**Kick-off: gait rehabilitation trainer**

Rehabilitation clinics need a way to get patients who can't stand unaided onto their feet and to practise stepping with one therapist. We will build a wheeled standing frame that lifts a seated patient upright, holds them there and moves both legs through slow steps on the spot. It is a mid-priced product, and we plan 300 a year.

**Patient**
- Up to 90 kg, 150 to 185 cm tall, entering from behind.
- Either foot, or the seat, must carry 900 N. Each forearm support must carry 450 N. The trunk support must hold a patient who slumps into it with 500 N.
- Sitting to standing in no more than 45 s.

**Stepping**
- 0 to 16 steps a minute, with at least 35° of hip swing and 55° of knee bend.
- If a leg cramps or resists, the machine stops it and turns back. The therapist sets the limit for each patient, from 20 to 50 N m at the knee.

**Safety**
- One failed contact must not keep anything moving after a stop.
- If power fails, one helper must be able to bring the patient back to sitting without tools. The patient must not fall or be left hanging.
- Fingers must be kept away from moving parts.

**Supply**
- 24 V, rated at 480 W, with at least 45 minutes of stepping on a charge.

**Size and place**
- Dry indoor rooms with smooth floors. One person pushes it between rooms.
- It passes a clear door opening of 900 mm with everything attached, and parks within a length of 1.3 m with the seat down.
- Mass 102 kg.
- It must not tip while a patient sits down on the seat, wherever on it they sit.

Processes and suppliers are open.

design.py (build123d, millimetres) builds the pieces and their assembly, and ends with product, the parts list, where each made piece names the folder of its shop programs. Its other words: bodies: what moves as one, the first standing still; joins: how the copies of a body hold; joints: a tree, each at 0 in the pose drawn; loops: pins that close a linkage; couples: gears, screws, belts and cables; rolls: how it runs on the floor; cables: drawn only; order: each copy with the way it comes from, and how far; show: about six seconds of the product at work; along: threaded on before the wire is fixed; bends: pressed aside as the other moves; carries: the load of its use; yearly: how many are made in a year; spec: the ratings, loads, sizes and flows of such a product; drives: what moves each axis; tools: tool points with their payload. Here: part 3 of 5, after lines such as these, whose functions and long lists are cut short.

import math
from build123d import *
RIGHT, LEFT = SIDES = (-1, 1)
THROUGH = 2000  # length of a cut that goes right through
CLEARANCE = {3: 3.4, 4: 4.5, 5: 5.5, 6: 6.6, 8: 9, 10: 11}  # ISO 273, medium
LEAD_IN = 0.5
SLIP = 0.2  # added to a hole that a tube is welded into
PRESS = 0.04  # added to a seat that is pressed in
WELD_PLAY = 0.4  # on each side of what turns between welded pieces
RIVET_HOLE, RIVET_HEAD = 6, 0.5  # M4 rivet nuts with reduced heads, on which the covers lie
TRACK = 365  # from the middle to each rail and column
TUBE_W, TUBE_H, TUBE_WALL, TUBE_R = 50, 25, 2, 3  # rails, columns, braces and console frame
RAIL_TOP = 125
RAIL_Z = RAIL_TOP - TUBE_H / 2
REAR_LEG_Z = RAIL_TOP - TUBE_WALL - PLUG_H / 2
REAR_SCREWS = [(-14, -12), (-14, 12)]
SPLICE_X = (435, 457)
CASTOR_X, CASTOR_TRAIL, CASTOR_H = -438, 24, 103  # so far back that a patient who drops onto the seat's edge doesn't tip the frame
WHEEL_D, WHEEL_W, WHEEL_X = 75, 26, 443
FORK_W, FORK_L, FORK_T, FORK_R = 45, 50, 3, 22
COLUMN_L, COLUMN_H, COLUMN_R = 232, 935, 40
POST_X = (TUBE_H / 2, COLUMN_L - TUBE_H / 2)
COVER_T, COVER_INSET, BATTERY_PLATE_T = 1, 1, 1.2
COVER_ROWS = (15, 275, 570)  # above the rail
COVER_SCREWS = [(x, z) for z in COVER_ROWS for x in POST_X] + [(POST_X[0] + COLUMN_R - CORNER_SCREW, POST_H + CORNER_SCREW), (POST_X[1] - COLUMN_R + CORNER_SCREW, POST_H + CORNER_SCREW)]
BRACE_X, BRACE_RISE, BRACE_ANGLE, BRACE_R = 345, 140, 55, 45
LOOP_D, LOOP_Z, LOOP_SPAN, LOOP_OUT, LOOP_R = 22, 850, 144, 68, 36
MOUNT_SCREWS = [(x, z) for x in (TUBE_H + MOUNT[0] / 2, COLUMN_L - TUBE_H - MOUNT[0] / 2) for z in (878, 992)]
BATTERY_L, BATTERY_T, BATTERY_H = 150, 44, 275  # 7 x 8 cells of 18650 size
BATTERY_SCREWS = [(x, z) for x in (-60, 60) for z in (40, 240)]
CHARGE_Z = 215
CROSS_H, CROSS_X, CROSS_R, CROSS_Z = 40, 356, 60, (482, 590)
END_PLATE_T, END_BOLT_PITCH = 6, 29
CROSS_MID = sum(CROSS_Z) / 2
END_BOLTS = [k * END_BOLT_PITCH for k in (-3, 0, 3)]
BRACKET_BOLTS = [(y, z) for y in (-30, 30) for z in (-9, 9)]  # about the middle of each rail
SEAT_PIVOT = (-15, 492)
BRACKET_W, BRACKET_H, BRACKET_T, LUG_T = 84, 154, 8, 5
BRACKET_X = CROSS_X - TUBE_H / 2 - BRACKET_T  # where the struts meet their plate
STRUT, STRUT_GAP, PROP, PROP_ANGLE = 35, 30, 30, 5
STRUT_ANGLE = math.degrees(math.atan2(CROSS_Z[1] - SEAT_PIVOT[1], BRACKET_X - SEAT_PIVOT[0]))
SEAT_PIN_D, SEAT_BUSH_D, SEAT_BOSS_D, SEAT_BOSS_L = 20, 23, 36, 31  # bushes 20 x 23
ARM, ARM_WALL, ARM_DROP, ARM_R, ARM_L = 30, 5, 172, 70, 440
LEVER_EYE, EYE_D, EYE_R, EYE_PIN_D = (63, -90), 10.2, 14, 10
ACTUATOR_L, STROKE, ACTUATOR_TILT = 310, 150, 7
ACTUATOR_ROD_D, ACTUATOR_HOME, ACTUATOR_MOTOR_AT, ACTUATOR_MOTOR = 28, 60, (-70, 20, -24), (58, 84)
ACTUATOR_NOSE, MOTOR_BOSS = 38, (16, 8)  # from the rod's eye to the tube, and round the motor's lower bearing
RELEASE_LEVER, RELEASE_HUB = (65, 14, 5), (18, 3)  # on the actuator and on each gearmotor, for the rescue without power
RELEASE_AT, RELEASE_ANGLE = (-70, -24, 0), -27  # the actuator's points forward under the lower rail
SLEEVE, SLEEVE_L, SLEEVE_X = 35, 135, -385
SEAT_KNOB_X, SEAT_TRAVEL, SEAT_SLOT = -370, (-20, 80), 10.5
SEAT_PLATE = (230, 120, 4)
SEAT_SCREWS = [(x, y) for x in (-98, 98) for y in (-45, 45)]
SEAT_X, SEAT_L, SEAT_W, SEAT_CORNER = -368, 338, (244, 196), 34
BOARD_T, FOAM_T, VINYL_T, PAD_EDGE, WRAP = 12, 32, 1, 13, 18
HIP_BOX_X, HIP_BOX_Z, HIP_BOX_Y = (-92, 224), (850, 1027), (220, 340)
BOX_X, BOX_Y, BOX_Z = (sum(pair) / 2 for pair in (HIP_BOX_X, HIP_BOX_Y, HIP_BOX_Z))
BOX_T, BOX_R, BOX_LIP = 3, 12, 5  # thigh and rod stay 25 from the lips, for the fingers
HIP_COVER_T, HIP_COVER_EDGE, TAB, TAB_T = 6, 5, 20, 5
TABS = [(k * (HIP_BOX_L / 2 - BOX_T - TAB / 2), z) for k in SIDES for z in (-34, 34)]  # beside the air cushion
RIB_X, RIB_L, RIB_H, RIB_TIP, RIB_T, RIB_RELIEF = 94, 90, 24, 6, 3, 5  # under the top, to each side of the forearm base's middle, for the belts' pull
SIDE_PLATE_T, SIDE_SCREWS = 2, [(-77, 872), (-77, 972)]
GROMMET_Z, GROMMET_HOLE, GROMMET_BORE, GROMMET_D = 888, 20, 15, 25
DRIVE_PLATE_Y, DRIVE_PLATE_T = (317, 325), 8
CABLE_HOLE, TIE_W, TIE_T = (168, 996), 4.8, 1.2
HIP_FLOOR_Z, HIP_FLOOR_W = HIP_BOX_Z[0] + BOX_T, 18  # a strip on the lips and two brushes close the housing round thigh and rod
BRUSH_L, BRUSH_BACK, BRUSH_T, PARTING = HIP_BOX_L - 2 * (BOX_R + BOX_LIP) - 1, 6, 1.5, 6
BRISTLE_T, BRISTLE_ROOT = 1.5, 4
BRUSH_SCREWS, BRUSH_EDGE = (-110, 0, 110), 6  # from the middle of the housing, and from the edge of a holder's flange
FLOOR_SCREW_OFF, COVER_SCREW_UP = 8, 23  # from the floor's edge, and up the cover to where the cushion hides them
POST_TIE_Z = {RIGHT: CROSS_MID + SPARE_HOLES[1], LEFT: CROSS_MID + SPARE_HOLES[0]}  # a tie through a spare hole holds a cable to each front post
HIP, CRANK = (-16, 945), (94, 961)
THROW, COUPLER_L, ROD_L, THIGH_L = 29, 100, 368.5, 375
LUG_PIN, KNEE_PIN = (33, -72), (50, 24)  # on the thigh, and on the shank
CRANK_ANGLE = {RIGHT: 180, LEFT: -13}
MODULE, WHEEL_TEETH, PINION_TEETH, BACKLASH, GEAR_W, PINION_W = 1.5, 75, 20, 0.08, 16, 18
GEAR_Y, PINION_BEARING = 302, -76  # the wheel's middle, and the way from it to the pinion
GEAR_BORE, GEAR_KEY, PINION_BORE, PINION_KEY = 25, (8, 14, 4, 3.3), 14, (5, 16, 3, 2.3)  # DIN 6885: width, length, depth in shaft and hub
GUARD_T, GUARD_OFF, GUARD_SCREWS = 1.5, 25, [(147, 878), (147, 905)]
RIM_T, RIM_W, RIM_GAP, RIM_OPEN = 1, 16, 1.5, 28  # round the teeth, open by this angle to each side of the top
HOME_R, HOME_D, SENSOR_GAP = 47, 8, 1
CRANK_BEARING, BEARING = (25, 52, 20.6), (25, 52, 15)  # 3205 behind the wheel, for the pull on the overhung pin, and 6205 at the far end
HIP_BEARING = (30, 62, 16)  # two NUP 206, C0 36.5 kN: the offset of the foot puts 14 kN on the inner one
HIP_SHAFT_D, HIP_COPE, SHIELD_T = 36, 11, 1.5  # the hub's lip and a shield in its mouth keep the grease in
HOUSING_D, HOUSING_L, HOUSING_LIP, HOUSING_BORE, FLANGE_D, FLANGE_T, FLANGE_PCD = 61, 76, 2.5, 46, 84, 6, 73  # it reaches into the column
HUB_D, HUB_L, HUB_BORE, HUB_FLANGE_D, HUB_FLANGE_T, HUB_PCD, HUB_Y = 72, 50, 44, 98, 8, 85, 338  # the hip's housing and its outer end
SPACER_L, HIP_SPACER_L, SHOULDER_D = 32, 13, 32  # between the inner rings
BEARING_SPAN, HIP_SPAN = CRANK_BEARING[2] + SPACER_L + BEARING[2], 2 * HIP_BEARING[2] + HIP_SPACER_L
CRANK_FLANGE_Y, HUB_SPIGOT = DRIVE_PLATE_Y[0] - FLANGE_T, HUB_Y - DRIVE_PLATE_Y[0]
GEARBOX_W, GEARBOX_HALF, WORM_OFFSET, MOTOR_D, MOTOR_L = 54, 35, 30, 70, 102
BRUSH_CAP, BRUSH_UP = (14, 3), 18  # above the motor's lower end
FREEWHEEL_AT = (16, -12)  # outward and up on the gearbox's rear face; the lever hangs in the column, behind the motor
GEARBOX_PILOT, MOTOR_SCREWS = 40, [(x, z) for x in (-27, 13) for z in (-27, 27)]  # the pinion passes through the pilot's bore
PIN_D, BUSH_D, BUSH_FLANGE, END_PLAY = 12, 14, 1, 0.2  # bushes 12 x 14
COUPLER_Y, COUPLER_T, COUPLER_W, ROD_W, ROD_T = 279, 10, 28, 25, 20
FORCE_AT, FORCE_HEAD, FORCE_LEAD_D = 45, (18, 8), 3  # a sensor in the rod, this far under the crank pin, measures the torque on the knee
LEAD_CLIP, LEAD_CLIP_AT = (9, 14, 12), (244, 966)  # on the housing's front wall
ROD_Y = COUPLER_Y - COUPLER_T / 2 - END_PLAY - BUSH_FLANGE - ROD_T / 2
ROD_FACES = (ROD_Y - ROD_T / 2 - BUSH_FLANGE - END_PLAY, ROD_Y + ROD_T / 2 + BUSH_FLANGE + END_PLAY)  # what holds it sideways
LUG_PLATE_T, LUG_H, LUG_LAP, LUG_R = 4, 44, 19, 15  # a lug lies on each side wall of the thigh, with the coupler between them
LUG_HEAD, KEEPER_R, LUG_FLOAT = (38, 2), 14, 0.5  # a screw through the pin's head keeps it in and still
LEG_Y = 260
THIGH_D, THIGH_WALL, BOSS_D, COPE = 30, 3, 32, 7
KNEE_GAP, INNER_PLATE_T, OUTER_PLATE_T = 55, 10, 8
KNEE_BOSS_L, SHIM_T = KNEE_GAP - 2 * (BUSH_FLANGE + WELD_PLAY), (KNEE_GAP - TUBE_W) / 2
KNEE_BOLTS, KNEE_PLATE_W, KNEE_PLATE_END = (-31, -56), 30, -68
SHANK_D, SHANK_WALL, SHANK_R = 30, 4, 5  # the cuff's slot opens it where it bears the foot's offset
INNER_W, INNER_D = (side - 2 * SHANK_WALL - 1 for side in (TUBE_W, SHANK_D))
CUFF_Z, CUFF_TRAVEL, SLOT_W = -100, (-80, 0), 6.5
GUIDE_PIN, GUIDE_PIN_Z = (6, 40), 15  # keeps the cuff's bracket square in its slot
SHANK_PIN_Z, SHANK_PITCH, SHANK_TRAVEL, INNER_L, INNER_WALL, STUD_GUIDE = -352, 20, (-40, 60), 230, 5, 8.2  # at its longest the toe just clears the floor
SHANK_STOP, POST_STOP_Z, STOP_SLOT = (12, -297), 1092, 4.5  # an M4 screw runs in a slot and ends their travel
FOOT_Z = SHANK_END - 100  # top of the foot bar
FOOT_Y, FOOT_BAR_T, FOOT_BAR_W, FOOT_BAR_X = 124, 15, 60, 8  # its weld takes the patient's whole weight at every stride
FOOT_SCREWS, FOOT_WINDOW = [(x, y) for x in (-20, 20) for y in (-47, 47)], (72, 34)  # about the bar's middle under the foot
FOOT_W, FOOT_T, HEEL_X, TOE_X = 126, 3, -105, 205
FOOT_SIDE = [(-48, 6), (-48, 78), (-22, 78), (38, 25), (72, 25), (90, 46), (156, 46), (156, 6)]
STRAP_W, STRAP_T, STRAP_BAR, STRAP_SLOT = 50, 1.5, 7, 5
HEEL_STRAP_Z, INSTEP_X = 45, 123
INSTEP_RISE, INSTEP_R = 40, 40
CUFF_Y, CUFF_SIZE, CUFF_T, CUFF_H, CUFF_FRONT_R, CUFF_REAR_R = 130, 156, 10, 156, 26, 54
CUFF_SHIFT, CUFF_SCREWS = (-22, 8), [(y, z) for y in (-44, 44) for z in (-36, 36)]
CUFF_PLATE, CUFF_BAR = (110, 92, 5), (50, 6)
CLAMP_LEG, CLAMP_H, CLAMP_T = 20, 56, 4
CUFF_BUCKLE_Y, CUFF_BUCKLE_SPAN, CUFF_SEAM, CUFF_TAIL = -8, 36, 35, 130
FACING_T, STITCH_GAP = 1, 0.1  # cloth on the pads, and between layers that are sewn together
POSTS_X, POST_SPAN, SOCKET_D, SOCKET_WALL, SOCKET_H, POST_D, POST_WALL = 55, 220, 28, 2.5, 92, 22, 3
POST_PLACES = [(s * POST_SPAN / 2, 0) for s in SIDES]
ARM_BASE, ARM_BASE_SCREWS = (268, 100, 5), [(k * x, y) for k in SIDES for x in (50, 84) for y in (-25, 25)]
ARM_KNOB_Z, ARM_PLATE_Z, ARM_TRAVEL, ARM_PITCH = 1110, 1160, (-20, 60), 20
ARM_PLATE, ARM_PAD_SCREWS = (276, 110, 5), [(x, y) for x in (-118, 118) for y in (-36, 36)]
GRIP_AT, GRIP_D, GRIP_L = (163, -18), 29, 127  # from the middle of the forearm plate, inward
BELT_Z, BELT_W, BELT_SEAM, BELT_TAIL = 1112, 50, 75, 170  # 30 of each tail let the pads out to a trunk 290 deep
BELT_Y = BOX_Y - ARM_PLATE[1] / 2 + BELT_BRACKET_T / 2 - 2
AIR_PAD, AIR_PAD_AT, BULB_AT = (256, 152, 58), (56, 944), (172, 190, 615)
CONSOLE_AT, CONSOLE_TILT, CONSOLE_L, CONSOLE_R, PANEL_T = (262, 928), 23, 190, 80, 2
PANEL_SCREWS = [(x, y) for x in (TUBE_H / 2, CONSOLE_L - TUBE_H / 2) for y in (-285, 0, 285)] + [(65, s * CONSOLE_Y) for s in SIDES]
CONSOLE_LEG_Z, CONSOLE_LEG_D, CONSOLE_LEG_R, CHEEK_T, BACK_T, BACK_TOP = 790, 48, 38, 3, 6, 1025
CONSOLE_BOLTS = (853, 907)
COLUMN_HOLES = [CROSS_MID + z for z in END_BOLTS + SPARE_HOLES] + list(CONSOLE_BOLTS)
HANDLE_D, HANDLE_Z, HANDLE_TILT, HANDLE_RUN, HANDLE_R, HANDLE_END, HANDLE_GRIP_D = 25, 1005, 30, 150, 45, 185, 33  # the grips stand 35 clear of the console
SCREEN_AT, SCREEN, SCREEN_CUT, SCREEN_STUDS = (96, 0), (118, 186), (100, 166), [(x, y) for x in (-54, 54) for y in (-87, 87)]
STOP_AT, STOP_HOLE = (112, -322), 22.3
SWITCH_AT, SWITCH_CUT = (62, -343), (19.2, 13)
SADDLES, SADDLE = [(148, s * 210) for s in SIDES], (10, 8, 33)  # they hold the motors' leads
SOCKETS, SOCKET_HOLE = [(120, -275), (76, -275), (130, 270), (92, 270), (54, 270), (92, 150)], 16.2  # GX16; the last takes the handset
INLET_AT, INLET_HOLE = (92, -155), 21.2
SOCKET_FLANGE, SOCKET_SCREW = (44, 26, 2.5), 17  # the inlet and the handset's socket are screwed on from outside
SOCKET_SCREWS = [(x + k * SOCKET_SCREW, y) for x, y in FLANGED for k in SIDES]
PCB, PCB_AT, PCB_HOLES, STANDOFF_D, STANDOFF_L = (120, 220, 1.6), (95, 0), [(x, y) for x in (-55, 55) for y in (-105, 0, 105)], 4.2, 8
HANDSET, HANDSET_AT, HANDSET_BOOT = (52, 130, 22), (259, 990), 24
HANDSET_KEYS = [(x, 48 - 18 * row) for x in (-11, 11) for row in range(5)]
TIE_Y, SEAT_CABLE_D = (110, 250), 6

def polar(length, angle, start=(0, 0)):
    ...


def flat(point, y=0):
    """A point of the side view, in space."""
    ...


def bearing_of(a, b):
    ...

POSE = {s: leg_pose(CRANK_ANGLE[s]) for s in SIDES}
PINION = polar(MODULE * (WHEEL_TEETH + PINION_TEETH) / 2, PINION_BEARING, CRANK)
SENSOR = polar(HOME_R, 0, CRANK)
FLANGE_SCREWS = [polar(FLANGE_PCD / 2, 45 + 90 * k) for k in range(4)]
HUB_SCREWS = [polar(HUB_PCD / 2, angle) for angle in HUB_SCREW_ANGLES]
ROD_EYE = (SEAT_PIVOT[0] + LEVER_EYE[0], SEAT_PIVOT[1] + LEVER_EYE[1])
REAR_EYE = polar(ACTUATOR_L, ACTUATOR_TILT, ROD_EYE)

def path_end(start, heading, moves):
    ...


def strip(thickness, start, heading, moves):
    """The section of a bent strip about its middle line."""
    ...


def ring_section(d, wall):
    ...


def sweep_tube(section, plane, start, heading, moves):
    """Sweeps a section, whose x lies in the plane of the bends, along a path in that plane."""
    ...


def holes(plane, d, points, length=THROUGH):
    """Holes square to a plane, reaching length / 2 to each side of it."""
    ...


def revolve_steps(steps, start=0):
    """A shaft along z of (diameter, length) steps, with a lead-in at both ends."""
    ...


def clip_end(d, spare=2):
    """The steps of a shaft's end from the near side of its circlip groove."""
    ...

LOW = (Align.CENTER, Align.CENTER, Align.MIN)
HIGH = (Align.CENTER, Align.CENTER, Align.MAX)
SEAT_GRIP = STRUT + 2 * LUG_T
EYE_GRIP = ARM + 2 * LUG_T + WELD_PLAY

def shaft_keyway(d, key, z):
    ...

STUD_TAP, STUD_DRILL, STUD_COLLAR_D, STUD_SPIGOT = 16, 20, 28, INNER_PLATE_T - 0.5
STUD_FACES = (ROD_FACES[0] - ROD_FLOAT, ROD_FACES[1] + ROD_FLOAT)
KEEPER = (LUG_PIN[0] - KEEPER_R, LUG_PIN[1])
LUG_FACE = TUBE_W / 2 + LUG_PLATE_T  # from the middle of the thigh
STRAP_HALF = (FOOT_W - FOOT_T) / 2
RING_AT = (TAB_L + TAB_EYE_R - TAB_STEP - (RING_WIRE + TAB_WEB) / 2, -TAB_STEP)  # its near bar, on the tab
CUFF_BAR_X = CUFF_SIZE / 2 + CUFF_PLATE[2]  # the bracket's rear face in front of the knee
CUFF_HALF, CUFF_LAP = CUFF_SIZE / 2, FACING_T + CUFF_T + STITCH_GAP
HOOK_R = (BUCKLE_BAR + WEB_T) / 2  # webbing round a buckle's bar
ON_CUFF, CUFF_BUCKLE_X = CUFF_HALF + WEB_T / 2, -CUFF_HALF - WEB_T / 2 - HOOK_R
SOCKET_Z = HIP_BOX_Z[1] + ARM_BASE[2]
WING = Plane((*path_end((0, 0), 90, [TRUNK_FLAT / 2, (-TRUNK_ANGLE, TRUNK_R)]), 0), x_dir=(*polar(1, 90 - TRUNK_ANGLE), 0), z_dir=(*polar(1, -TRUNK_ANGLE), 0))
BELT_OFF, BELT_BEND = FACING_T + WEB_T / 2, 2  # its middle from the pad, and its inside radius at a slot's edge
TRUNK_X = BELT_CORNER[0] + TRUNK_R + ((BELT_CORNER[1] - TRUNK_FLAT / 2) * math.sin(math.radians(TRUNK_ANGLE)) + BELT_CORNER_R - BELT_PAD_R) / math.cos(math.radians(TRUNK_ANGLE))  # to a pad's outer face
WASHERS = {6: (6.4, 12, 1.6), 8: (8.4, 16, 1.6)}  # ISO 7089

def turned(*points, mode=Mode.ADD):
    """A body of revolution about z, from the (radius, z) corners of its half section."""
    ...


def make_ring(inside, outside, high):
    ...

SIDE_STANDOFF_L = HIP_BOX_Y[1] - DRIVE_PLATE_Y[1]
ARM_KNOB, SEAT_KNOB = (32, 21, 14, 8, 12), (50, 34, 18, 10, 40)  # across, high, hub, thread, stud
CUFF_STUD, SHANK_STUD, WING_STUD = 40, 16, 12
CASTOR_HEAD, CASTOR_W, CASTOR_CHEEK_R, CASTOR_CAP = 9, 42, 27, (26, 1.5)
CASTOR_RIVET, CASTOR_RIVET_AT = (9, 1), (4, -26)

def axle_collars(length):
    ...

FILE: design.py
def make_castor_fork():
    top, axle = -CASTOR_HEAD - 0.1, (-CASTOR_TRAIL, WHEEL_D / 2 - CASTOR_H)
    with BuildPart() as fork:
        with BuildSketch(Plane.XZ) as side:
            Polygon((-34, top), (axle[0] - 14, axle[1] - 13), (axle[0] + 12, axle[1] - 13), (22, top - 22), (22, top), align=None)
            fillet(side.vertices().group_by(Axis.Y)[0], 11)
            fillet(side.vertices().group_by(Axis.X)[-1], 5)
            with Locations(axle):
                Circle(CASTOR_CHEEK_R)
        extrude(amount=CASTOR_W / 2, both=True)
        with Locations((0, 0, top - 15)):
            Box(THROUGH, WHEEL_W + 6, CASTOR_H, align=HIGH, mode=Mode.SUBTRACT)
        turned((0, top), (6.1, top), (6.1, top - 5.8), (12.1, top - 5.8), (12.1, top - 10), (0, top - 10), mode=Mode.SUBTRACT)
        with BuildPart(mode=Mode.PRIVATE) as shaft:
            axle_collars(WHEEL_W + 8)
        add(across(axle, 0, 1) * shaft.part)
    return fork.part


def make_cap(d, high):
    with BuildPart() as cap:
        Cylinder(d / 2, high, align=LOW)
        chamfer(cap.edges().sort_by(Axis.Z)[-1], high / 2)
    return cap.part


def make_castor_pedal():
    with BuildPart() as pedal:
        with BuildSketch(Plane.XZ) as side:
            Polygon((-34.5, -CASTOR_HEAD - 5), (-56, -CASTOR_HEAD - 7), (-84, -CASTOR_HEAD - 24), (-80, -CASTOR_HEAD - 31), (-54, -CASTOR_HEAD - 16), (-35.5, -CASTOR_HEAD - 15), align=None)
            fillet(side.vertices().filter_by_position(Axis.X, -90, -50), 3)
        extrude(amount=16, both=True)
        add(make_castor_fork(), mode=Mode.SUBTRACT)
    return pedal.part


GEARBOX_Y, MOTOR_TOP = DRIVE_PLATE_Y[1] + GEARBOX_W / 2, HIP_BOX_Z[0] - 1 - PINION[1]
OUTPUT_D, WORM_WHEEL, ENCODER = 17, (40, 16), (36, 20)
BRUSH_Z = MOTOR_TOP - MOTOR_L + BRUSH_UP


def make_gearmotor():
    """Worm gearbox about its output axis, with the encoder above and the motor and its brake below."""
    with BuildPart() as case:
        with BuildSketch(Plane.XZ):
            RectangleRounded(2 * GEARBOX_HALF, 2 * GEARBOX_HALF, 8)
        extrude(amount=GEARBOX_W / 2, both=True)
        Cylinder(GEARBOX_PILOT / 2 - 0.02, GEARBOX_W + 6, rotation=(90, 0, 0))
        with Locations((WORM_OFFSET, 0, MOTOR_TOP)):
            Cylinder(MOTOR_D / 2, MOTOR_L, align=HIGH)
            fillet(case.edges().group_by(Axis.Z)[0], 5)
            Cylinder(22, GEARBOX_HALF - MOTOR_TOP, align=LOW)
            Cylinder(ENCODER[0] / 2, GEARBOX_HALF - MOTOR_TOP + ENCODER[1], align=LOW)
        holes(Plane.XZ, OUTPUT_D + 0.1, [(0, 0)])
        holes(Plane.XZ, WORM_WHEEL[0] + 0.4, [(0, 0)], WORM_WHEEL[1] + 0.2)
        holes(Plane.XZ, CLEARANCE[6], MOTOR_SCREWS)
        for k in SIDES:
            holes(Plane.YZ.offset(WORM_OFFSET + k * MOTOR_D / 2), BRUSH_CAP[0], [(0, BRUSH_Z)], BRUSH_CAP[1])
    return case.part


def make_gearmotor_shaft():
    """From the middle of the gearbox toward the pinion."""
    tail, seat = (GEARBOX_W - WORM_WHEEL[1]) / 2, GEARBOX_Y - GEAR_Y
    with BuildPart() as shaft:
        revolve_steps([(OUTPUT_D, tail), WORM_WHEEL, (OUTPUT_D, seat - (PINION_W + WORM_WHEEL[1]) / 2), (PINION_BORE, PINION_W), *clip_end(PINION_BORE)], -GEARBOX_W / 2)
        shaft_keyway(PINION_BORE, PINION_KEY, seat)
    return shaft.part


SENSOR_L = 40


def make_home_sensor():
    with BuildPart() as sensor:
        revolve_steps([(8, SENSOR_L)])
    return sensor.part


def make_actuator_case():
    """From its rear pin; the rod leaves toward -x."""
    with BuildPart() as case:
        with Locations((-35, 13, 0)):
            Box(68, 74, -2 * ACTUATOR_MOTOR_AT[2], align=(Align.MAX, Align.CENTER, Align.CENTER))
        fillet(case.edges(), 8)
        with BuildSketch(Plane.XZ):
            SlotCenterPoint((-20, 0), (0, 0), 2 * EYE_R - 2)
        extrude(amount=PROP / 2 - WELD_PLAY, both=True)
        with BuildSketch(Plane.YZ.offset(-100)):
            Circle(20)
        extrude(amount=100 + ACTUATOR_NOSE - ACTUATOR_L)
        with Locations(ACTUATOR_MOTOR_AT):
            Cylinder(ACTUATOR_MOTOR[0] / 2 - 4, 8)
        holes(Plane.XZ, EYE_D, [(0, 0)])
        holes(Plane.YZ.offset(-ACTUATOR_L), ACTUATOR_ROD_D + 0.2, [(0, 0)], 2 * (ACTUATOR_L - ACTUATOR_HOME))
        holes(Plane.YZ.offset(-ACTUATOR_HOME - (STROKE + 8) / 2), 34, [(0, 0)], STROKE + 8)
    return case.part


def make_actuator_motor():
    with BuildPart() as motor:
        with Locations(Pos(*ACTUATOR_MOTOR_AT) * Pos(0, 0, -4)):
            Cylinder(ACTUATOR_MOTOR[0] / 2, ACTUATOR_MOTOR[1], align=HIGH)
        fillet(motor.edges().group_by(Axis.Z)[0], 8)
        with Locations(motor.faces().sort_by(Axis.Z)[0].center()):
            Cylinder(MOTOR_BOSS[0] / 2, MOTOR_BOSS[1], align=HIGH)
    return motor.part


def make_actuator_rod():
    """From its eye back into the case, along +x."""
    with BuildPart() as rod:
        with BuildSketch(Plane.YZ.offset(-EYE_R)):
            Circle(ACTUATOR_ROD_D / 2)
        extrude(amount=EYE_R + ACTUATOR_L - ACTUATOR_HOME)
        with BuildSketch(Plane.YZ.offset(ACTUATOR_L - ACTUATOR_HOME)):
            Circle(16.8)  # the screw's nut
        extrude(amount=-8)
        holes(Plane.XZ, EYE_D, [(0, 0)])
    return rod.part


def make_release_lever():
    """It stands on its hub and points along +x."""
    (long, wide, thick), (hub, high) = RELEASE_LEVER, RELEASE_HUB
    with BuildPart() as lever:
        with BuildSketch(Plane.XY.offset(high)):
            SlotCenterPoint((long / 2, 0), (0, 0), wide)
        extrude(amount=thick)
        fillet(lever.edges().filter_by(Axis.Z, reverse=True), 1.5)
        Cylinder(hub / 2, high + thick, align=LOW)
    return lever.part


def make_force_sensor():
    with BuildPart() as sensor:
        revolve_steps([(BUSH_D + PRESS, ROD_T - 1), FORCE_HEAD], 1 - ROD_T)
    return sensor.part


def make_lead_clip():
    """Its back is x = 0."""
    with BuildPart() as clip:
        Box(*LEAD_CLIP, align=(Align.MAX, Align.CENTER, Align.CENTER))
        fillet(clip.edges().filter_by(Axis.Z).group_by(Axis.X)[0], 4)
        holes(Plane.XY, FORCE_LEAD_D + SLIP, [(-LEAD_CLIP[0] / 2, 0)])
    return clip.part


# A brush's holder has its origin where the back of its channel meets the plane of the bristles, which point along -y.
BRUSH_BACKS = {"outer": DRIVE_PLATE_Y[0] - HIP_FLOOR_W, "inner": HIP_BOX_Y[0]}


def brush_channel():
    with BuildPart() as channel:
        Box(BRUSH_L, BRUSH_BACK, BRUSH_BACK, align=(Align.CENTER, Align.MAX, Align.CENTER))
        with Locations((0, BRISTLE_ROOT - BRUSH_BACK, 0)):
            Box(BRUSH_L - 2 * BRUSH_T, BRISTLE_ROOT, BRISTLE_T, align=(Align.CENTER, Align.MAX, Align.CENTER), mode=Mode.SUBTRACT)
    return channel.part


def make_outer_brush():
    """Its flange lies under the floor."""
    with BuildPart() as holder:
        add(brush_channel())
        Box(BRUSH_L, FLOOR_SCREW_OFF + BRUSH_EDGE, BRUSH_T, align=(Align.CENTER, Align.MIN, Align.MAX))
        holes(Plane.XY, CLEARANCE[4], [(x, FLOOR_SCREW_OFF) for x in BRUSH_SCREWS])
    return holder.part


def make_inner_brush():
    """Its flange stands up the cover."""
    with BuildPart() as holder:
        add(brush_channel())
        Box(BRUSH_L, BRUSH_T, COVER_SCREW_UP + BRUSH_EDGE, align=(Align.CENTER, Align.MAX, Align.MIN))
        holes(Plane.XZ, CLEARANCE[4], [(x, COVER_SCREW_UP) for x in BRUSH_SCREWS])
    return holder.part


def make_bristles(side, row):
    """From the root in their holder to the middle of the leg."""
    pose, root = POSE[side], BRUSH_BACKS[row] + math.copysign(BRUSH_BACK - BRISTLE_ROOT, LEG_Y - BRUSH_BACKS[row])
    with BuildPart() as bristles:
        with BuildSketch():
            with Locations((0, side * (root + LEG_Y) / 2)):
                Rectangle(BRUSH_L - 2 * BRUSH_T, abs(root - LEG_Y))
            for top, end, y, deep, wide in ((HIP, pose["knee"], LEG_Y, THIGH_D + 2 * PARTING, TUBE_W), (pose["pin"], pose["stud"], ROD_Y, ROD_W, ROD_T)):
                lean = math.radians(bearing_of(top, end) + 90)
                with Locations((top[0] + (top[1] - HIP_FLOOR_Z) * math.tan(lean) - BOX_X, side * y)):
                    RectangleRounded(deep / math.cos(lean) + 2 * PARTING, wide + 2 * PARTING, PARTING, mode=Mode.SUBTRACT)
        extrude(amount=BRISTLE_T / 2, both=True)
    return bristles.part


BATTERY_Z = (COVER_ROWS[0] + COVER_ROWS[1]) / 2


def make_battery():
    """Its mounting face is y = 0; x and z are those of the column."""
    with BuildPart() as battery:
        with Locations((COLUMN_L / 2, -BATTERY_T / 2, BATTERY_Z)):
            Box(BATTERY_L, BATTERY_T, BATTERY_H)
        fillet(battery.edges().filter_by(Axis.Y), 6)
        holes(Plane.XZ, 4, [(COLUMN_L / 2 + x, z) for x, z in BATTERY_SCREWS], 18)
        holes(Plane.XZ, 8, [(COLUMN_L / 2, CHARGE_Z)], 24)  # charging socket
    return battery.part


GRIP_STRETCH = 0.97  # a foam grip's bore against its tube

def make_hand_grip():
    with BuildPart() as grip:
        Cylinder(GRIP_D / 2, GRIP_L, align=LOW)
        fillet(grip.edges().sort_by(Axis.Z)[-1], 3)
        Cylinder(GRIP_STRETCH * POST_D / 2, GRIP_L - 3, align=LOW, mode=Mode.SUBTRACT)
    return grip.part


def make_handle_grip():
    """A foam sleeve from the handle's free end into its bend."""
    with BuildPart() as grip:
        sweep_tube(ring_section(HANDLE_GRIP_D, (HANDLE_GRIP_D - GRIP_STRETCH * HANDLE_D) / 2), Plane.XY, (0, 0), 90, [TRACK - HANDLE_R - HANDLE_END, (50, HANDLE_R)])
        with BuildSketch(Plane.XZ):
            Circle(HANDLE_GRIP_D / 2)
        extrude(amount=3)
    return grip.part


def make_air_cushion():
    long, high, thick = AIR_PAD
    with BuildPart() as cushion:
        for z, inset, corner in ((0, 3, 8), (0.1, 0, 8), (0.45, 10, 24), (0.8, 28, 34), (1, 54, 20)):
            with BuildSketch(Plane.XY.offset(z * thick)):
                RectangleRounded(long - 2 * inset, high - 2 * inset, corner)
        loft()
    return cushion.part


BULB_L = 84


def make_air_bulb():
    """It hangs from its valve at z = 0."""
    with BuildPart() as bulb:
        with BuildSketch(Plane.XZ):
            with BuildLine():
                Polyline((7, -16), (5, -14), (5, 0), (0, 0), (0, -BULB_L), (5, -BULB_L))
                Spline((5, -BULB_L), (19, -66), (19, -44), (7, -16))
            make_face()
        revolve(axis=Axis.Z)
        with Locations(Plane.XY.offset(-7)):
            Cylinder(7.5, 8)
            Cylinder(4.5, 13, rotation=(0, 90, 0), align=LOW)  # the release valve's screw
    return bulb.part


def make_cable_tie():
    with BuildPart() as tie:
        for grow, mode in ((TIE_T, Mode.ADD), (0, Mode.SUBTRACT)):
            with BuildSketch(Plane.XZ) as loop:
                Polygon((-TUBE_H / 2, CROSS_H / 2), (-TUBE_H / 2, -CROSS_H / 2), (-4, -CROSS_H / 2 - SEAT_CABLE_D - 0.5), (4, -CROSS_H / 2 - SEAT_CABLE_D - 0.5), (TUBE_H / 2, -CROSS_H / 2), (TUBE_H / 2, CROSS_H / 2), align=None)
                fillet(loop.vertices(), TUBE_R)
                if grow:
                    offset(amount=grow)
            extrude(amount=TIE_W / 2, both=True, mode=mode)
        with Locations((-TUBE_H / 2, 0, 0)):
            Box(5, 8, 7, align=(Align.MAX, Align.CENTER, Align.CENTER))
    return tie.part


POST_CABLE = (COLUMN_L - TUBE_H - 3.7, TRACK - TUBE_W / 2 + 8)  # behind a front post, near its inner face


def make_post_tie():
    """Through a spare hole, round the post's inner half (-y) and the cable behind it."""
    behind, front, inner = -TUBE_H / 2, TUBE_H / 2, -TUBE_W / 2
    with BuildPart() as tie:
        for grow, mode in ((TIE_T, Mode.ADD), (0, Mode.SUBTRACT)):
            with BuildSketch() as loop:
                Polygon((behind, inner), (front, inner), (front, -2), (behind, -2), (behind - 7.5, inner + 11), (behind - 7.5, inner + 4), align=None)
                offset(amount=0.1 + grow)
            extrude(amount=TIE_W / 2, both=True, mode=mode)
        with Locations((0, inner - TIE_T / 2, 0)):
            Box(7, 5, 8, align=(Align.CENTER, Align.MAX, Align.CENTER))
    return tie.part


SADDLE_EYE = SADDLE[2] - SADDLE[0] / 2


def make_lead_saddle():
    with BuildPart() as saddle:
        Box(*SADDLE, align=LOW)
        fillet(saddle.edges().filter_by(Axis.Y).group_by(Axis.Z)[-1], 4)
        holes(Plane.XZ, 5, [(0, SADDLE_EYE)])
        holes(Plane.XY, 3, [(0, 0)], 14)
    return saddle.part


def make_cable_stop():
    """A tie that draws the grommet's neck tight on the cables, and so takes a pull on them."""
    neck = GROMMET_HOLE - 2
    with BuildPart() as tie:
        extrude(ring_section(neck + 2 * TIE_T, TIE_T), TIE_W)
        with Locations((neck / 2 + TIE_T / 2, 0, 0)):
            Box(5, 7, TIE_W, align=(Align.MIN, Align.CENTER, Align.MIN))
    return tie.part


SCREEN_RIM, SCREEN_DEPTH, SCREEN_GLASS = 4, 20, (92, 160, 1)


def make_screen_case():
    with BuildPart() as case:
        with BuildSketch():
            RectangleRounded(*SCREEN, 5)
        extrude(amount=SCREEN_RIM)
        chamfer(case.edges().group_by(Axis.Z)[-1], 1.5)
        with BuildSketch():
            RectangleRounded(SCREEN_CUT[0] - 1, SCREEN_CUT[1] - 1, 3)
        extrude(amount=-SCREEN_DEPTH)
        with Locations(*SCREEN_STUDS):
            Cylinder(1.5, 7, align=HIGH)
        with Locations((0, 0, SCREEN_RIM)):
            Box(*SCREEN_GLASS, align=HIGH, mode=Mode.SUBTRACT)
    return case.part


def make_screen_glass():
    with BuildPart() as glass:
        with Locations((0, 0, SCREEN_RIM)):
            Box(*SCREEN_GLASS, align=HIGH)
    return glass.part


STOP_TRAVEL, STOP_DEPTH = 4, 36


def make_stop_button_body():
    with BuildPart() as body:
        turned((0, -STOP_DEPTH), (10, -STOP_DEPTH), (10, -13), (11, -13), (11, 0), (14, 0), (14, 5), (6.1, 5), (6.1, 2), (8, 2), (8, -STOP_TRAVEL), (0, -STOP_TRAVEL))
    return body.part


def make_stop_button_head():
    with BuildPart() as head:
        turned((0, 0), (7.8, 0), (7.8, 2), (6, 2), (6, 10), (15, 10), (15, 17), (11, 21), (0, 22))
    return head.part


def make_rocker_switch():
    long, wide = SWITCH_CUT
    with BuildPart() as switch:
        Box(21, 15, 2, align=LOW)
        Box(long - 0.2, wide - 0.2, 12.5, align=HIGH)
        with BuildSketch(Plane.XZ):
            Polygon((-7.5, 2), (7.5, 2), (7.5, 2.6), (0, 3.2), (-7, 5.5), align=None)  # rocker
            for k in SIDES:
                Polygon(*[(k * (long / 2 - 1), -PANEL_T), (k * (long / 2 - 1), -9), (k * (long / 2 + 0.5), -PANEL_T)][::k], align=None)  # barbs
        extrude(amount=5, both=True)
    return switch.part


SOCKET_FRONT, SOCKET_BACK, PLUG_SEAT = 11.5, 12, 6


def make_socket(d):
    """The panel's back lies on its flange at z = 0; the plug comes from +z."""
    with BuildPart() as socket:
        turned((0, -SOCKET_BACK), (d / 2 - 3, -SOCKET_BACK), (d / 2 - 3, -7.5), (d / 2, -7.5), (d / 2, -2.5), (d / 2 + 1.5, -2.5), (d / 2 + 1.5, 0), (d / 2, 0), (d / 2, SOCKET_FRONT), (0, SOCKET_FRONT))
    return socket.part


def make_flanged_socket(d):
    """As the others, but its flange lies on the panel's face."""
    with BuildPart() as socket:
        with BuildSketch(Plane.XY.offset(PANEL_T)):
            RectangleRounded(*SOCKET_FLANGE[:2], 4)
        extrude(amount=SOCKET_FLANGE[2])
        holes(Plane.XY, CLEARANCE[3], [(k * SOCKET_SCREW, 0) for k in SIDES])
        turned((0, -SOCKET_BACK), (d / 2 - 3, -SOCKET_BACK), (d / 2 - 3, -7.5), (d / 2, -7.5), (d / 2, SOCKET_FRONT), (0, SOCKET_FRONT))
    return socket.part


TETHER_T, DUST_CAP = PLUG_SEAT - PANEL_T - SOCKET_FLANGE[2], (24, 9)
TETHER_PATH = (SOCKET_FLANGE[1] / 2 - 1, PANEL_T + SOCKET_FLANGE[2] + TETHER_T / 2), 0, [5, (50, 20), 16]


def make_inlet_cap():
    """The dust cap hangs beside the plug on its tether, whose eye lies round the socket under the plug's nut."""
    with BuildPart() as cap:
        with Locations((0, 0, PANEL_T + SOCKET_FLANGE[2])):
            add(make_ring(POWER_PLUG[0], SOCKET_FLANGE[1], TETHER_T))
        extrude(Plane.YZ * strip(TETHER_T, *TETHER_PATH), 2.5, both=True)
        with Locations(Pos(0, *path_end(*TETHER_PATH)) * Rot(TETHER_PATH[2][1][0], 0, 0) * Pos(0, DUST_CAP[0] / 2 - 1, -1)):
            Cylinder(DUST_CAP[0] / 2, DUST_CAP[1], align=LOW)
            with Locations((0, 0, 1.5)):
                Cylinder(DUST_CAP[0] / 2 - 1.5, DUST_CAP[1], align=LOW, mode=Mode.SUBTRACT)
    return cap.part


def make_plug(d, length):
    with BuildPart() as plug:
        turned((d / 2, PLUG_SEAT), (d / 2 + 1.5, PLUG_SEAT), (d / 2 + 1.5, 14), (d / 2 + 0.5, 15), (d / 2 + 0.5, length - 14), (d / 2 - 2, length - 8), (d / 2 - 2, length), (0, length), (0, SOCKET_FRONT), (d / 2, SOCKET_FRONT))
    return plug.part


ROUND_PLUG, POWER_PLUG = (16, 40), (21, 58)  # thread, and length from the panel's back


def make_handset_case():
    with BuildPart() as case:
        with BuildSketch():
            RectangleRounded(*HANDSET[:2], 8)
        extrude(amount=HANDSET[2])
        fillet(case.edges().group_by(Axis.Z)[-1], 4)
        holes(Plane.XY.offset(HANDSET[2]), 13, HANDSET_KEYS, 4)
        with Locations(Plane.XZ.offset(HANDSET[1] / 2)), Locations((0, HANDSET[2] / 2)):
            Cone(5, 3.5, HANDSET_BOOT, align=LOW)  # the lead's boot
    return case.part


def make_handset_key():
    with BuildPart() as key:
        Cylinder(6.5, 3.5, align=LOW)
        chamfer(key.edges().sort_by(Axis.Z)[-1], 1)
    return key.part


# ---------------------------------------------------------------- where the pieces stand

UP, DOWN, FORWARD, BACK = (0, 0, 1), (0, 0, -1), (1, 0, 0), (-1, 0, 0)
ORIGIN, OVER = (0, 0), Rot(180, 0, 0)


def facing(origin, z, x=None):
    return Location(Plane(origin, x_dir=x, z_dir=z))


def across(point, y, way):
    """On an axis through a point of the side view, with z toward the left (1) or the right (-1)."""
    return facing(flat(point, y), (0, way, 0), FORWARD)


def swing(point, angle, y=0):
    """At a point of the side view, turned from forward toward up."""
    return Pos(*flat(point, y)) * Rot(0, -angle, 0)


def lifted(places, z):
    return [place * Pos(0, 0, z) for place in places]


def beyond(places, grip):
    """On the far side of what screws go through."""
    return [place * Pos(0, 0, -grip) * OVER for place in places]


def handed(s):
    return Location() if s == LEFT else OVER


def base_places(s):
    y, outer = s * TRACK, s * (TRACK + TUBE_W / 2)
    splice = [across((x, RAIL_Z), outer, s) for x in SPLICE_X]
    ends = [facing((COLUMN_L + END_PLATE_T, y, CROSS_MID + z), FORWARD) for z in END_BOLTS]
    cover_nuts = [across((x, RAIL_TOP + z), outer, s) for x, z in COVER_SCREWS]
    wheel, castor = across((WHEEL_X, WHEEL_D / 2), y, s), Pos(CASTOR_X, y, CASTOR_H)
    castor_wheel = across((CASTOR_X - CASTOR_TRAIL, WHEEL_D / 2), y, s)
    return {
        "Side rail": [Pos(0, y, RAIL_Z)],
        "Column hoop": [Pos(0, y, RAIL_TOP)],
        "Column sleeve": [facing((COLUMN_L, y, z), FORWARD) for z in COLUMN_HOLES],
        "Brace": [Pos(BRACE_X, y, RAIL_TOP)],
        "Loop handle": [Pos(0, y, LOOP_Z)],
        "Drive mount": [across(point, s * DRIVE_PLATE_Y[1], s) for point in MOUNT_SCREWS],
        "Wheel fork": [Pos(WHEEL_X, y, RAIL_TOP - TUBE_H)],
        "Rear leg": [Pos(0, y, REAR_LEG_Z)],
        "Rear leg screw": [Pos(x, y + aside, RAIL_TOP) for x, aside in REAR_SCREWS],
        "Splice bolt": splice,
        "Splice washer": beyond(splice, TUBE_W),
        "Splice nut": beyond(splice, TUBE_W + WASHERS[8][2]),
        "End plate": [Pos(COLUMN_L, y, CROSS_MID)],
        "End bolt": ends,
        "End washer": beyond(ends, END_PLATE_T + TUBE_H),
        "End nut": beyond(ends, END_PLATE_T + TUBE_H + WASHERS[8][2]),
        "Cover nut": cover_nuts,
        "Column cover": [Pos(0, outer + s * (RIVET_HEAD + COVER_T / 2), RAIL_TOP)],
        "Cover screw": lifted(cover_nuts, RIVET_HEAD + COVER_T),
        "Post tie": [Pos(POST_X[1], y, POST_TIE_Z[s]) * handed(s)],
        "Wheel sleeve": [wheel],
        "Wheel core": [wheel],
        "Wheel tyre": [wheel],
        "Axle bolt": lifted([wheel], FORK_W / 2),
        "Axle nut": beyond([wheel], FORK_W / 2),
        "Castor stem": [castor],
        "Castor fork": [castor],
        "Castor pedal": [castor],
        "Castor cap": lifted([castor_wheel, castor_wheel * OVER], CASTOR_W / 2),
        "Castor rivet": [castor * across(CASTOR_RIVET_AT, k * CASTOR_W / 2, k) for k in SIDES],
        "Castor core": [castor_wheel],
        "Castor tyre": [castor_wheel],
    }


def key_in(shaft, d, key):
    return shaft * facing((0, d / 2 - key[2], 0), (0, 1, 0), UP)


def drive_places(s):
    inner, outer = (s * y for y in DRIVE_PLATE_Y)
    hub, housing = across(HIP, s * HUB_Y, -s), across(CRANK, s * CRANK_FLANGE_Y, s)
    crank = swing(CRANK, CRANK_ANGLE[s]) * across(ORIGIN, s * GEAR_Y, s)
    mesh = PINION_BEARING + 180 + 180 / PINION_TEETH + (PINION_BEARING - CRANK_ANGLE[s]) * WHEEL_TEETH / PINION_TEETH
    pinion = swing(PINION, mesh) * across(ORIGIN, s * GEAR_Y, -s)
    cover = facing((BOX_X, s * HIP_BOX_Y[0], BOX_Z), (0, -s, 0), (s, 0, 0))
    hip_bearings = [hub * Pos(0, 0, HOUSING_LIP + z) for z in (0, HIP_BEARING[2] + HIP_SPACER_L)]
    near, far = (lifted([housing], HOUSING_LIP + z) for z in (0, CRANK_BEARING[2] + SPACER_L))
    motor = Pos(*flat(PINION, s * GEARBOX_Y))
    grommet = facing((HIP_BOX_X[1], s * BOX_Y, GROMMET_Z), FORWARD, DOWN)
    standoffs, guard_standoffs = [across(point, outer, s) for point in SIDE_SCREWS], [across(point, inner, -s) for point in GUARD_SCREWS]
    floor = Pos(BOX_X, s * BRUSH_BACKS["outer"], HIP_FLOOR_Z) * Rot(0, 0, 90 - 90 * s)
    inner_brush, hand = Pos(BOX_X, s * BRUSH_BACKS["inner"], HIP_FLOOR_Z) * Rot(0, 0, 90 + 90 * s), "Left" if s == LEFT else "Right"
    return {
        "Hip housing": [Pos(BOX_X, s * BOX_Y, BOX_Z)],
        "Drive plate": [Pos(BOX_X, (inner + outer) / 2, BOX_Z)],
        "Cover tab": [Pos(BOX_X + x, s * (HIP_BOX_Y[0] + TAB_T / 2), BOX_Z + z) for x, z in TABS],
        "Housing rib": [Pos(POSTS_X + k * RIB_X, s * DRIVE_PLATE_Y[0], HIP_BOX_Z[1] - BOX_T) * Rot(0, 0, 90 + 90 * s) for k in SIDES],
        "Hip floor": [floor],
        "Outer brush": [floor],
        "Outer brush screw": [floor * Pos(x, FLOOR_SCREW_OFF, -BRUSH_T) * OVER for x in BRUSH_SCREWS],
        "Inner brush": [inner_brush],
        "Inner brush screw": [inner_brush * across((x, COVER_SCREW_UP), -BRUSH_T, -1) for x in BRUSH_SCREWS],
        **{f"{hand} {row} bristles": [Pos(BOX_X, 0, HIP_FLOOR_Z)] for row in BRUSH_BACKS},
        "Lead clip": [Pos(HIP_BOX_X[1] - BOX_T, s * LEAD_CLIP_AT[0], LEAD_CLIP_AT[1])],
        "Clinch nut": [Pos(POSTS_X + x, s * BOX_Y + y, HIP_BOX_Z[1] - BOX_T) * OVER for x, y in ARM_BASE_SCREWS],
        "Mount screw": [across(point, inner, -s) for point in MOUNT_SCREWS],
        "Hip hub": [hub],
        "Hub screw": [hub * Pos(x, y, HUB_SPIGOT + HUB_FLANGE_T) for x, y in HUB_SCREWS],
        "Hip outer ring": hip_bearings,
        "Hip inner ring": hip_bearings,
        "Hip spacer": lifted([hub], HOUSING_LIP + HIP_BEARING[2]),
        "Hub circlip": lifted([hub], HOUSING_LIP + HIP_BEARING[2]),
        "Hip shield": lifted([hub], HUB_L - LEAD_IN - SHIELD_T),
        "Bearing housing": [housing],
        "Flange screw": [housing * Pos(x, y, FLANGE_T + DRIVE_PLATE_T) for x, y in FLANGE_SCREWS],
        "Crank outer ring": near,
        "Crank inner ring": near,
        "Bearing outer ring": far,
        "Bearing inner ring": far,
        "Bearing spacer": lifted(near, CRANK_BEARING[2]),
        "Bore circlip": lifted([housing], HOUSING_LIP + BEARING_SPAN),
        "Crank wheel": [crank],
        "Crank shaft": [crank],
        "Crank key": [key_in(crank, GEAR_BORE, GEAR_KEY)],
        "Crank pin": [crank * Pos(THROW, 0, GEAR_W / 2) * OVER],
        "Crank shaft circlip": lifted([housing], HOUSING_LIP + BEARING_SPAN),
        "Crank pin circlip": [across(POSE[s]["pin"], s * ROD_FACES[0], -s)],
        "Gearmotor": [motor],
        "Brush cap": [motor * facing((WORM_OFFSET + k * (MOTOR_D - BRUSH_CAP[1]) / 2, 0, BRUSH_Z), (k, 0, 0)) for k in SIDES],
        "Freewheel lever": [motor * facing((-GEARBOX_HALF, s * FREEWHEEL_AT[0], FREEWHEEL_AT[1]), BACK, DOWN)],
        "Gearmotor shaft": lifted([pinion], GEAR_Y - GEARBOX_Y),
        "Motor screw": [across((PINION[0] + x, PINION[1] + z), outer + s * GEARBOX_W, s) for x, z in MOTOR_SCREWS],
        "Pinion": [pinion],
        "Pinion key": [key_in(pinion, PINION_BORE, PINION_KEY)],
        "Pinion circlip": lifted([pinion], PINION_W / 2),
        "Home sensor": [across(SENSOR, s * (GEAR_Y + GEAR_W / 2 + SENSOR_GAP), s)],
        "Sensor nut": [across(SENSOR, outer, s)],
        "Grommet": [grommet],
        "Plate grommet": [across(CABLE_HOLE, inner, -s)],
        "Cable stop": lifted([grommet], -BOX_T - 3 - TIE_W),
        "Guard standoff": guard_standoffs,
        "Guard wall": [Pos(0, inner - s * (GUARD_OFF + GUARD_T / 2), 0)],
        "Guard rim": [Pos(0, inner - s * (GUARD_OFF - RIM_W / 2), 0)],
        "Guard screw": lifted(guard_standoffs, GUARD_OFF + GUARD_T),
        "Side standoff": standoffs,
        "Side plate": [Pos(BOX_X, s * (HIP_BOX_Y[1] + SIDE_PLATE_T / 2), BOX_Z)],
        "Side screw": lifted(standoffs, SIDE_STANDOFF_L + SIDE_PLATE_T),
        "Hip cover": [cover],
        "Hip cover screw": [cover * Pos(x, z, HIP_COVER_T) for x, z in TABS],
        "Air cushion": [across(AIR_PAD_AT, s * (HIP_BOX_Y[0] - HIP_COVER_T), -s)],
        "Air bulb": [Pos(BULB_AT[0], s * BULB_AT[1], BULB_AT[2] + BULB_L / 2)],
    }


def leg_places(s):
    pose, y = POSE[s], s * LEG_Y
    thigh, shank = swing(HIP, pose["thigh"], y), swing(pose["knee"], pose["shank"], y)
    boss = thigh * across((0, -THIGH_L), 0, s)
    inner_face, outer_face = KNEE_GAP / 2 + INNER_PLATE_T, KNEE_GAP / 2 + OUTER_PLATE_T
    bolts = [shank * across((0, z), -s * inner_face, -s) for z in KNEE_BOLTS]
    foot = shank * Pos(0, s * (FOOT_Y - LEG_Y), FOOT_Z)
    cuff = shank * Pos(0, s * (CUFF_Y - LEG_Y), CUFF_Z)
    wrap = cuff * handed(s)
    heel = foot * facing((FOOT_SIDE[0][0] + STRAP_BAR / 2, 0, HEEL_STRAP_Z), (0, 0, -s), (0, -s, 0))
    instep = foot * facing((INSTEP_X, 0, FOOT_SIDE[-2][1] - STRAP_BAR / 2), (-s, 0, 0), (0, -s, 0))
    tabs = [strap * Pos(STRAP_HALF, 0, 0) * Rot(0, 0, 180 - rise) for strap, rise in ((heel, 0), (instep, INSTEP_RISE))]
    stud_seat = shank * across(KNEE_PIN, -s * inner_face, -s)
    lock = shank * facing((-SHANK_D / 2, 0, SHANK_PIN_Z), BACK, DOWN)
    rod = swing(pose["pin"], bearing_of(pose["pin"], pose["stud"]), s * ROD_Y)
    return {
        "Thigh": [thigh],
        "Hip shaft": [thigh * across(ORIGIN, 0, s)],
        "Hip circlip": [across(HIP, s * (HUB_Y - HOUSING_LIP), s)],
        "Knee boss": [boss],
        "Knee bush": lifted([boss, boss * OVER], KNEE_BOSS_L / 2),
        "Thigh lug": [thigh * Pos(0, s * (TUBE_W + LUG_PLATE_T) / 2, 0)],
        "Inner lug": [thigh * Pos(0, -s * (TUBE_W + LUG_PLATE_T) / 2, 0)],
        "Lug pin": [thigh * across(LUG_PIN, -s * LUG_FACE, s)],
        "Lug screw": [thigh * across(KEEPER, -s * (LUG_FACE + LUG_HEAD[1]), -s)],
        "Coupler": [swing(pose["pin"], bearing_of(pose["pin"], pose["lug"]), s * COUPLER_Y)],
        "Crank bush": [across(pose["pin"], s * (COUPLER_Y + COUPLER_T / 2), s)],
        "Coupler bush": [across(pose["lug"], s * (COUPLER_Y - COUPLER_T / 2), -s)],
        "Knee rod": [rod],
        "Force sensor": [rod * across((FORCE_AT, 0), -s * ROD_T / 2, -s)],
        "Rod bush": [across(pose[end], s * (ROD_Y + k * ROD_T / 2), k * s) for end in ("pin", "stud") for k in SIDES],
        "Knee stud": [shank * across(KNEE_PIN, -s * (KNEE_GAP / 2 + STUD_SPIGOT), s)],
        "Stud circlip": [across(pose["stud"], s * STUD_FACES[1], s)],
        "Stud washer": [stud_seat],
        "Stud screw": lifted([stud_seat], WASHERS[8][2]),
        "Knee screw": [shank * across(ORIGIN, s * KNEE_GAP / 2, -s)],
        "Knee nut": [shank * across(ORIGIN, s * outer_face, s)],
        "Shank": [shank],
        "Knee shim": [shank * Pos(0, k * s * (KNEE_GAP - SHIM_T) / 2, 0) for k in SIDES],
        "Inner knee plate": [shank * Pos(0, -s * (KNEE_GAP + INNER_PLATE_T) / 2, 0)],
        "Outer knee plate": [shank * Pos(0, s * (KNEE_GAP + OUTER_PLATE_T) / 2, 0)],
        "Knee plate bolt": bolts,
        "Knee plate nut": beyond(bolts, inner_face + outer_face),
        "Shank weld nut": [lock],
        "Shank lever": lifted([lock], SHANK_STUD - (SHANK_D - INNER_D) / 2),
        "Shank stop screw": [shank * facing((SHANK_D / 2, *SHANK_STOP), FORWARD)],
        "Inner shank": [shank * Pos(0, 0, FOOT_Z)],
        "Foot bar": [foot * Pos(FOOT_BAR_X, 0, 0) * Rot(0, 0, 90 - 90 * s)],
        "Foot plate": [foot],
        "Foot screw": [foot * Pos(FOOT_BAR_X + x, y, FOOT_T) for x, y in FOOT_SCREWS],
        "Heel strap": [heel],
        "Foot strap": [instep],
        "Strap tab": tabs,
        "Strap ring": [tab * Pos(*RING_AT, 0) for tab in tabs],
        "Cuff bracket": [shank * Pos(0, 0, CUFF_Z) * handed(s)],
        "Guide pin": [shank * facing((SHANK_D / 2 + CUFF_BAR[1], 0, CUFF_Z + GUIDE_PIN_Z), BACK)],
        "Clamp plate": [shank * Pos(-SHANK_D / 2, 0, CUFF_Z)],
        "Cuff lever": [shank * facing((-SHANK_D / 2 - CLAMP_T, 0, CUFF_Z), BACK, DOWN)],
        "Cuff plate": [cuff * Pos(CUFF_SIZE / 2, 0, 0)],
        "Wing screw": [cuff * facing((CUFF_BAR_X + CUFF_BAR[1], 0, 0), FORWARD, UP)],
        "Cuff foam": [wrap],
        "Cuff facing": [wrap],
        "Cuff backing": [cuff * Pos(CUFF_HALF - FACING_T, 0, 0)],
        "Cuff screw": [cuff * facing((CUFF_BAR_X, *point), FORWARD) for point in CUFF_SCREWS],
        "Cuff strap": [wrap],
        "Buckle strap": [wrap],
        "Cuff buckle": [wrap * Pos(CUFF_BUCKLE_X, CUFF_BUCKLE_Y, 0)],
    }


def support_places(s):
    middle = Pos(POSTS_X, s * BOX_Y, 0)
    sockets = [middle * Pos(x, y, SOCKET_Z) * Rot(0, 0, -90 * s) for x, y in POST_PLACES]
    pad = middle * Pos(0, 0, ARM_PLATE_Z + ARM_PLATE[2] + VINYL_T)
    grip = middle * Pos(GRIP_AT[0], s * GRIP_AT[1], ARM_PLATE_Z + ARM_PLATE[2])
    trunk = Pos(POSTS_X + s * TRUNK_X, 0, BELT_Z) * Rot(0, 0, 90 + 90 * s)  # the first behind the user, the second in front
    return {
        "Forearm base": [middle * Pos(0, 0, HIP_BOX_Z[1])],
        "Forearm base screw": [middle * Pos(x, y, SOCKET_Z) for x, y in ARM_BASE_SCREWS],
        "Forearm socket": sockets,
        "Forearm weld nut": [socket * facing((SOCKET_D / 2, 0, ARM_KNOB_Z - SOCKET_Z), FORWARD, UP) for socket in sockets],
        "Forearm knob": [socket * facing((POST_D / 2 + ARM_KNOB[4], 0, ARM_KNOB_Z - SOCKET_Z), FORWARD) for socket in sockets],
        "Post stop screw": [socket * facing((0, -SOCKET_D / 2, POST_STOP_Z - SOCKET_Z), (0, -1, 0)) for socket in sockets],
        "Forearm post": lifted(sockets, ARM_PLATE_Z - SOCKET_Z),
        "Forearm plate": [middle * Pos(0, 0, ARM_PLATE_Z + ARM_PLATE[2] / 2) * handed(s)],
        "Belt bracket": [Pos(POSTS_X, s * BELT_Y, ARM_PLATE_Z)],
        "Grip tube": [grip],
        "Hand grip": [grip],
        "Forearm board": [pad],
        "Forearm foam": [pad],
        "Forearm cover": [pad],
        "Forearm insert": [pad * Pos(x, y, 0) * OVER for x, y in ARM_PAD_SCREWS],
        "Forearm pad screw": [middle * Pos(x, y, ARM_PLATE_Z) * OVER for x, y in ARM_PAD_SCREWS],
        "Trunk foam": [trunk],
        "Trunk facing": [trunk],
        "Trunk binding": [trunk * Rot(turn, 0, 0) for turn in (0, 180)],
        "Belt": [Pos(POSTS_X, 0, BELT_Z) * Rot(0, 0, 90 - 90 * s)],
        "Belt loop": [trunk * handed(-k * s) * WING.location for k in SIDES],
        "Belt buckle": [trunk * Pos(-BELT_OFF - HOOK_R, 0, 0)],
    }


CONSOLE = swing(CONSOLE_AT, CONSOLE_TILT)
FLOOR = CONSOLE * Pos(0, 0, -RIVET_HEAD)  # the bottom panel's upper face


def console_leg_places(s):
    leg = Pos(COLUMN_L, s * TRACK, CONSOLE_LEG_Z)
    bolts = [facing((COLUMN_L + CONSOLE_LEG_D, s * TRACK, z), FORWARD) for z in CONSOLE_BOLTS]
    handle = swing((COLUMN_L + BACK_T, HANDLE_Z), HANDLE_TILT, s * TRACK)
    return {
        "Leg cheek": [leg * Pos(0, k * (TUBE_W - CHEEK_T) / 2, 0) for k in SIDES],
        "Leg front": [leg],
        "Leg back": [leg],
        "Leg spacer": lifted(bolts, -CHEEK_T),
        "Console bolt": bolts,
        "Console nut": beyond(bolts, CONSOLE_LEG_D + TUBE_H),
        "Left handle" if s == LEFT else "Right handle": [handle],
        "Handle grip": [handle * Pos(HANDLE_RUN + HANDLE_R, s * (HANDLE_END - TRACK), 0) * handed(s)],
    }

def console_places():
    top, board = TUBE_W + PANEL_T, FLOOR * Pos(*PCB_AT, STANDOFF_L - PANEL_T)
    screen, stop = CONSOLE * Pos(*SCREEN_AT, top), CONSOLE * Pos(*STOP_AT, top)
    sockets, inlet = [FLOOR * Pos(x, y, 0) * OVER for x, y in SOCKETS], FLOOR * Pos(*INLET_AT, 0) * OVER
    handset = facing(flat(HANDSET_AT, TRACK + TUBE_W / 2), (0, 1, 0), BACK)
    return {
        "Console frame": [CONSOLE],
        "Console bar": [CONSOLE * Pos(TUBE_H / 2, 0, TUBE_W / 2)],
        "Top panel": [CONSOLE * Pos(0, 0, TUBE_W)],
        "Panel nut": [CONSOLE * Pos(x, y, 0) * OVER for x, y in PANEL_SCREWS],
        "Bottom panel": [FLOOR],
        "Panel screw": [FLOOR * Pos(x, y, -PANEL_T) * OVER for x, y in PANEL_SCREWS],
        "Board standoff": [board * Pos(x, y, -STANDOFF_L) for x, y in PCB_HOLES],
        "Controller board": [board],
        "Board screw": [board * Pos(x, y, PCB[2]) for x, y in PCB_HOLES],
        "Screen case": [screen],
        "Screen glass": [screen],
        "Screen nut": beyond([screen * Pos(x, y, 0) for x, y in SCREEN_STUDS], PANEL_T),
        "Stop button body": [stop],
        "Stop button head": [stop],
        "Stop button nut": beyond([stop], PANEL_T),
        "Power switch": [FLOOR * Pos(*SWITCH_AT, -PANEL_T) * OVER],
        "Motor socket": sockets[:4:2],
        "Signal socket": sockets[1:4:2],
        "Seat socket": sockets[4:5],
        "Handset socket": sockets[5:],
        "Socket nut": lifted(sockets[:5], PANEL_T),
        "Motor plug": sockets[:4:2],
        "Signal plug": sockets[1:4:2],
        "Seat plug": sockets[4:5],
        "Handset plug": sockets[5:],
        "Power inlet": [inlet],
        "Inlet cap": [inlet],
        "Socket screw": [FLOOR * Pos(x, y, -PANEL_T - SOCKET_FLANGE[2]) * OVER for x, y in SOCKET_SCREWS],
        "Lead saddle": [FLOOR * Pos(x, y, 0) for x, y in SADDLES],
        "Saddle screw": [FLOOR * Pos(x, y, -PANEL_T) * OVER for x, y in SADDLES],
        "Power plug": [inlet],
        "Handset case": [handset],
        "Handset key": [handset * Pos(x, y, HANDSET[2] - 2) for x, y in HANDSET_KEYS],
    }


def middle_places():
    bolts = [facing((CROSS_X + TUBE_H / 2, y, rail + z), FORWARD) for rail in CROSS_Z for y, z in BRACKET_BOLTS]
    column = Pos(0, RIGHT * (TRACK - TUBE_W / 2 - RIVET_HEAD), RAIL_TOP)
    return {
        "Front bow": [Pos(0, 0, RAIL_Z)],
        "Cross rail": [Pos(0, 0, z) for z in CROSS_Z],
        "Rail sleeve": beyond(bolts, TUBE_H),
        "Upright": [Pos(CROSS_X, 0, CROSS_MID)],
        "Bracket bolt": bolts,
        "Bracket washer": beyond(bolts, BRACKET_T + TUBE_H),
        "Bracket nut": beyond(bolts, BRACKET_T + TUBE_H + WASHERS[6][2]),
        "Cable tie": [Pos(CROSS_X, y, CROSS_Z[0]) for y in TIE_Y],
        "Battery plate nut": [column * across(point, -RIVET_HEAD, 1) for point in COVER_SCREWS[:4]],
        "Battery plate": [column * Pos(0, BATTERY_PLATE_T / 2, 0)],
        "Battery": [column],
        "Battery screw": [column * across((COLUMN_L / 2 + x, z), BATTERY_PLATE_T, 1) for x, z in BATTERY_SCREWS],
        "Battery plate screw": [column * across(point, BATTERY_PLATE_T, 1) for point in COVER_SCREWS[:4]],
    }


def seat_places():
    pivot, boss, actuator = swing(SEAT_PIVOT, 0), across(SEAT_PIVOT, 0, 1), swing(REAR_EYE, ACTUATOR_TILT)
    sleeve = pivot * Pos(0, 0, -ARM_DROP - (SLEEVE - 2 * TUBE_WALL - ARM) / 2)  # it lies on the arm
    plate = sleeve * Pos(SEAT_X, 0, SLEEVE / 2)
    pad = plate * Pos(0, 0, SEAT_PLATE[2])
    pins = [across(eye, -ARM / 2 - LUG_T, 1) for eye in (REAR_EYE, ROD_EYE)]
    return {
        "Bracket plate": [Pos(BRACKET_X, 0, CROSS_MID)],
        "Upper strut": [swing(SEAT_PIVOT, STRUT_ANGLE)],
        "Lower strut": [swing((BRACKET_X, CROSS_Z[0]), -PROP_ANGLE)],
        "Seat fork": [swing(SEAT_PIVOT, STRUT_ANGLE, k * (STRUT + LUG_T) / 2) for k in SIDES],
        "Actuator lug": [swing(REAR_EYE, 0, k * (PROP + LUG_T) / 2) for k in SIDES],
        "Seat arm": [pivot],
        "Seat boss": [boss],
        "Seat bush": lifted([boss, boss * OVER], SEAT_BOSS_L / 2),
        "Seat lever": [pivot * Pos(0, k * (ARM + LUG_T) / 2, 0) for k in SIDES],
        "Seat pin": lifted([boss], -SEAT_GRIP / 2),
        "Seat pin circlip": lifted([boss], SEAT_GRIP / 2 + 2 * WELD_PLAY),
        "Actuator case": [actuator],
        "Actuator motor": [actuator],
        "Actuator rod": [swing(ROD_EYE, ACTUATOR_TILT)],
        "Lowering lever": [actuator * facing(RELEASE_AT, (0, -1, 0), flat(polar(1, RELEASE_ANGLE)))],
        "Actuator pin": pins,
        "Actuator circlip": lifted(pins, EYE_GRIP),
        "Seat sleeve": [sleeve * Pos(SLEEVE_X, 0, 0)],
        "Seat weld nut": [sleeve * Pos(SEAT_KNOB_X, 0, -SLEEVE / 2) * OVER],
        "Seat knob": [pivot * Pos(SEAT_KNOB_X, 0, ARM / 2 - ARM_WALL - ARM_DROP - SEAT_KNOB[4]) * OVER],
        "Seat plate": [plate],
        "Seat board": [pad],
        "Seat foam": [pad],
        "Seat cover": [pad],
        "Seat lining": [pad],
        "Seat insert": [pad * Pos(x, y, 0) * OVER for x, y in SEAT_SCREWS],
        "Seat pad screw": [plate * Pos(x, y, 0) * OVER for x, y in SEAT_SCREWS],
    }


PLACES = {**middle_places(), **seat_places(), **console_places()}  # of a pair, the right side's copies come first
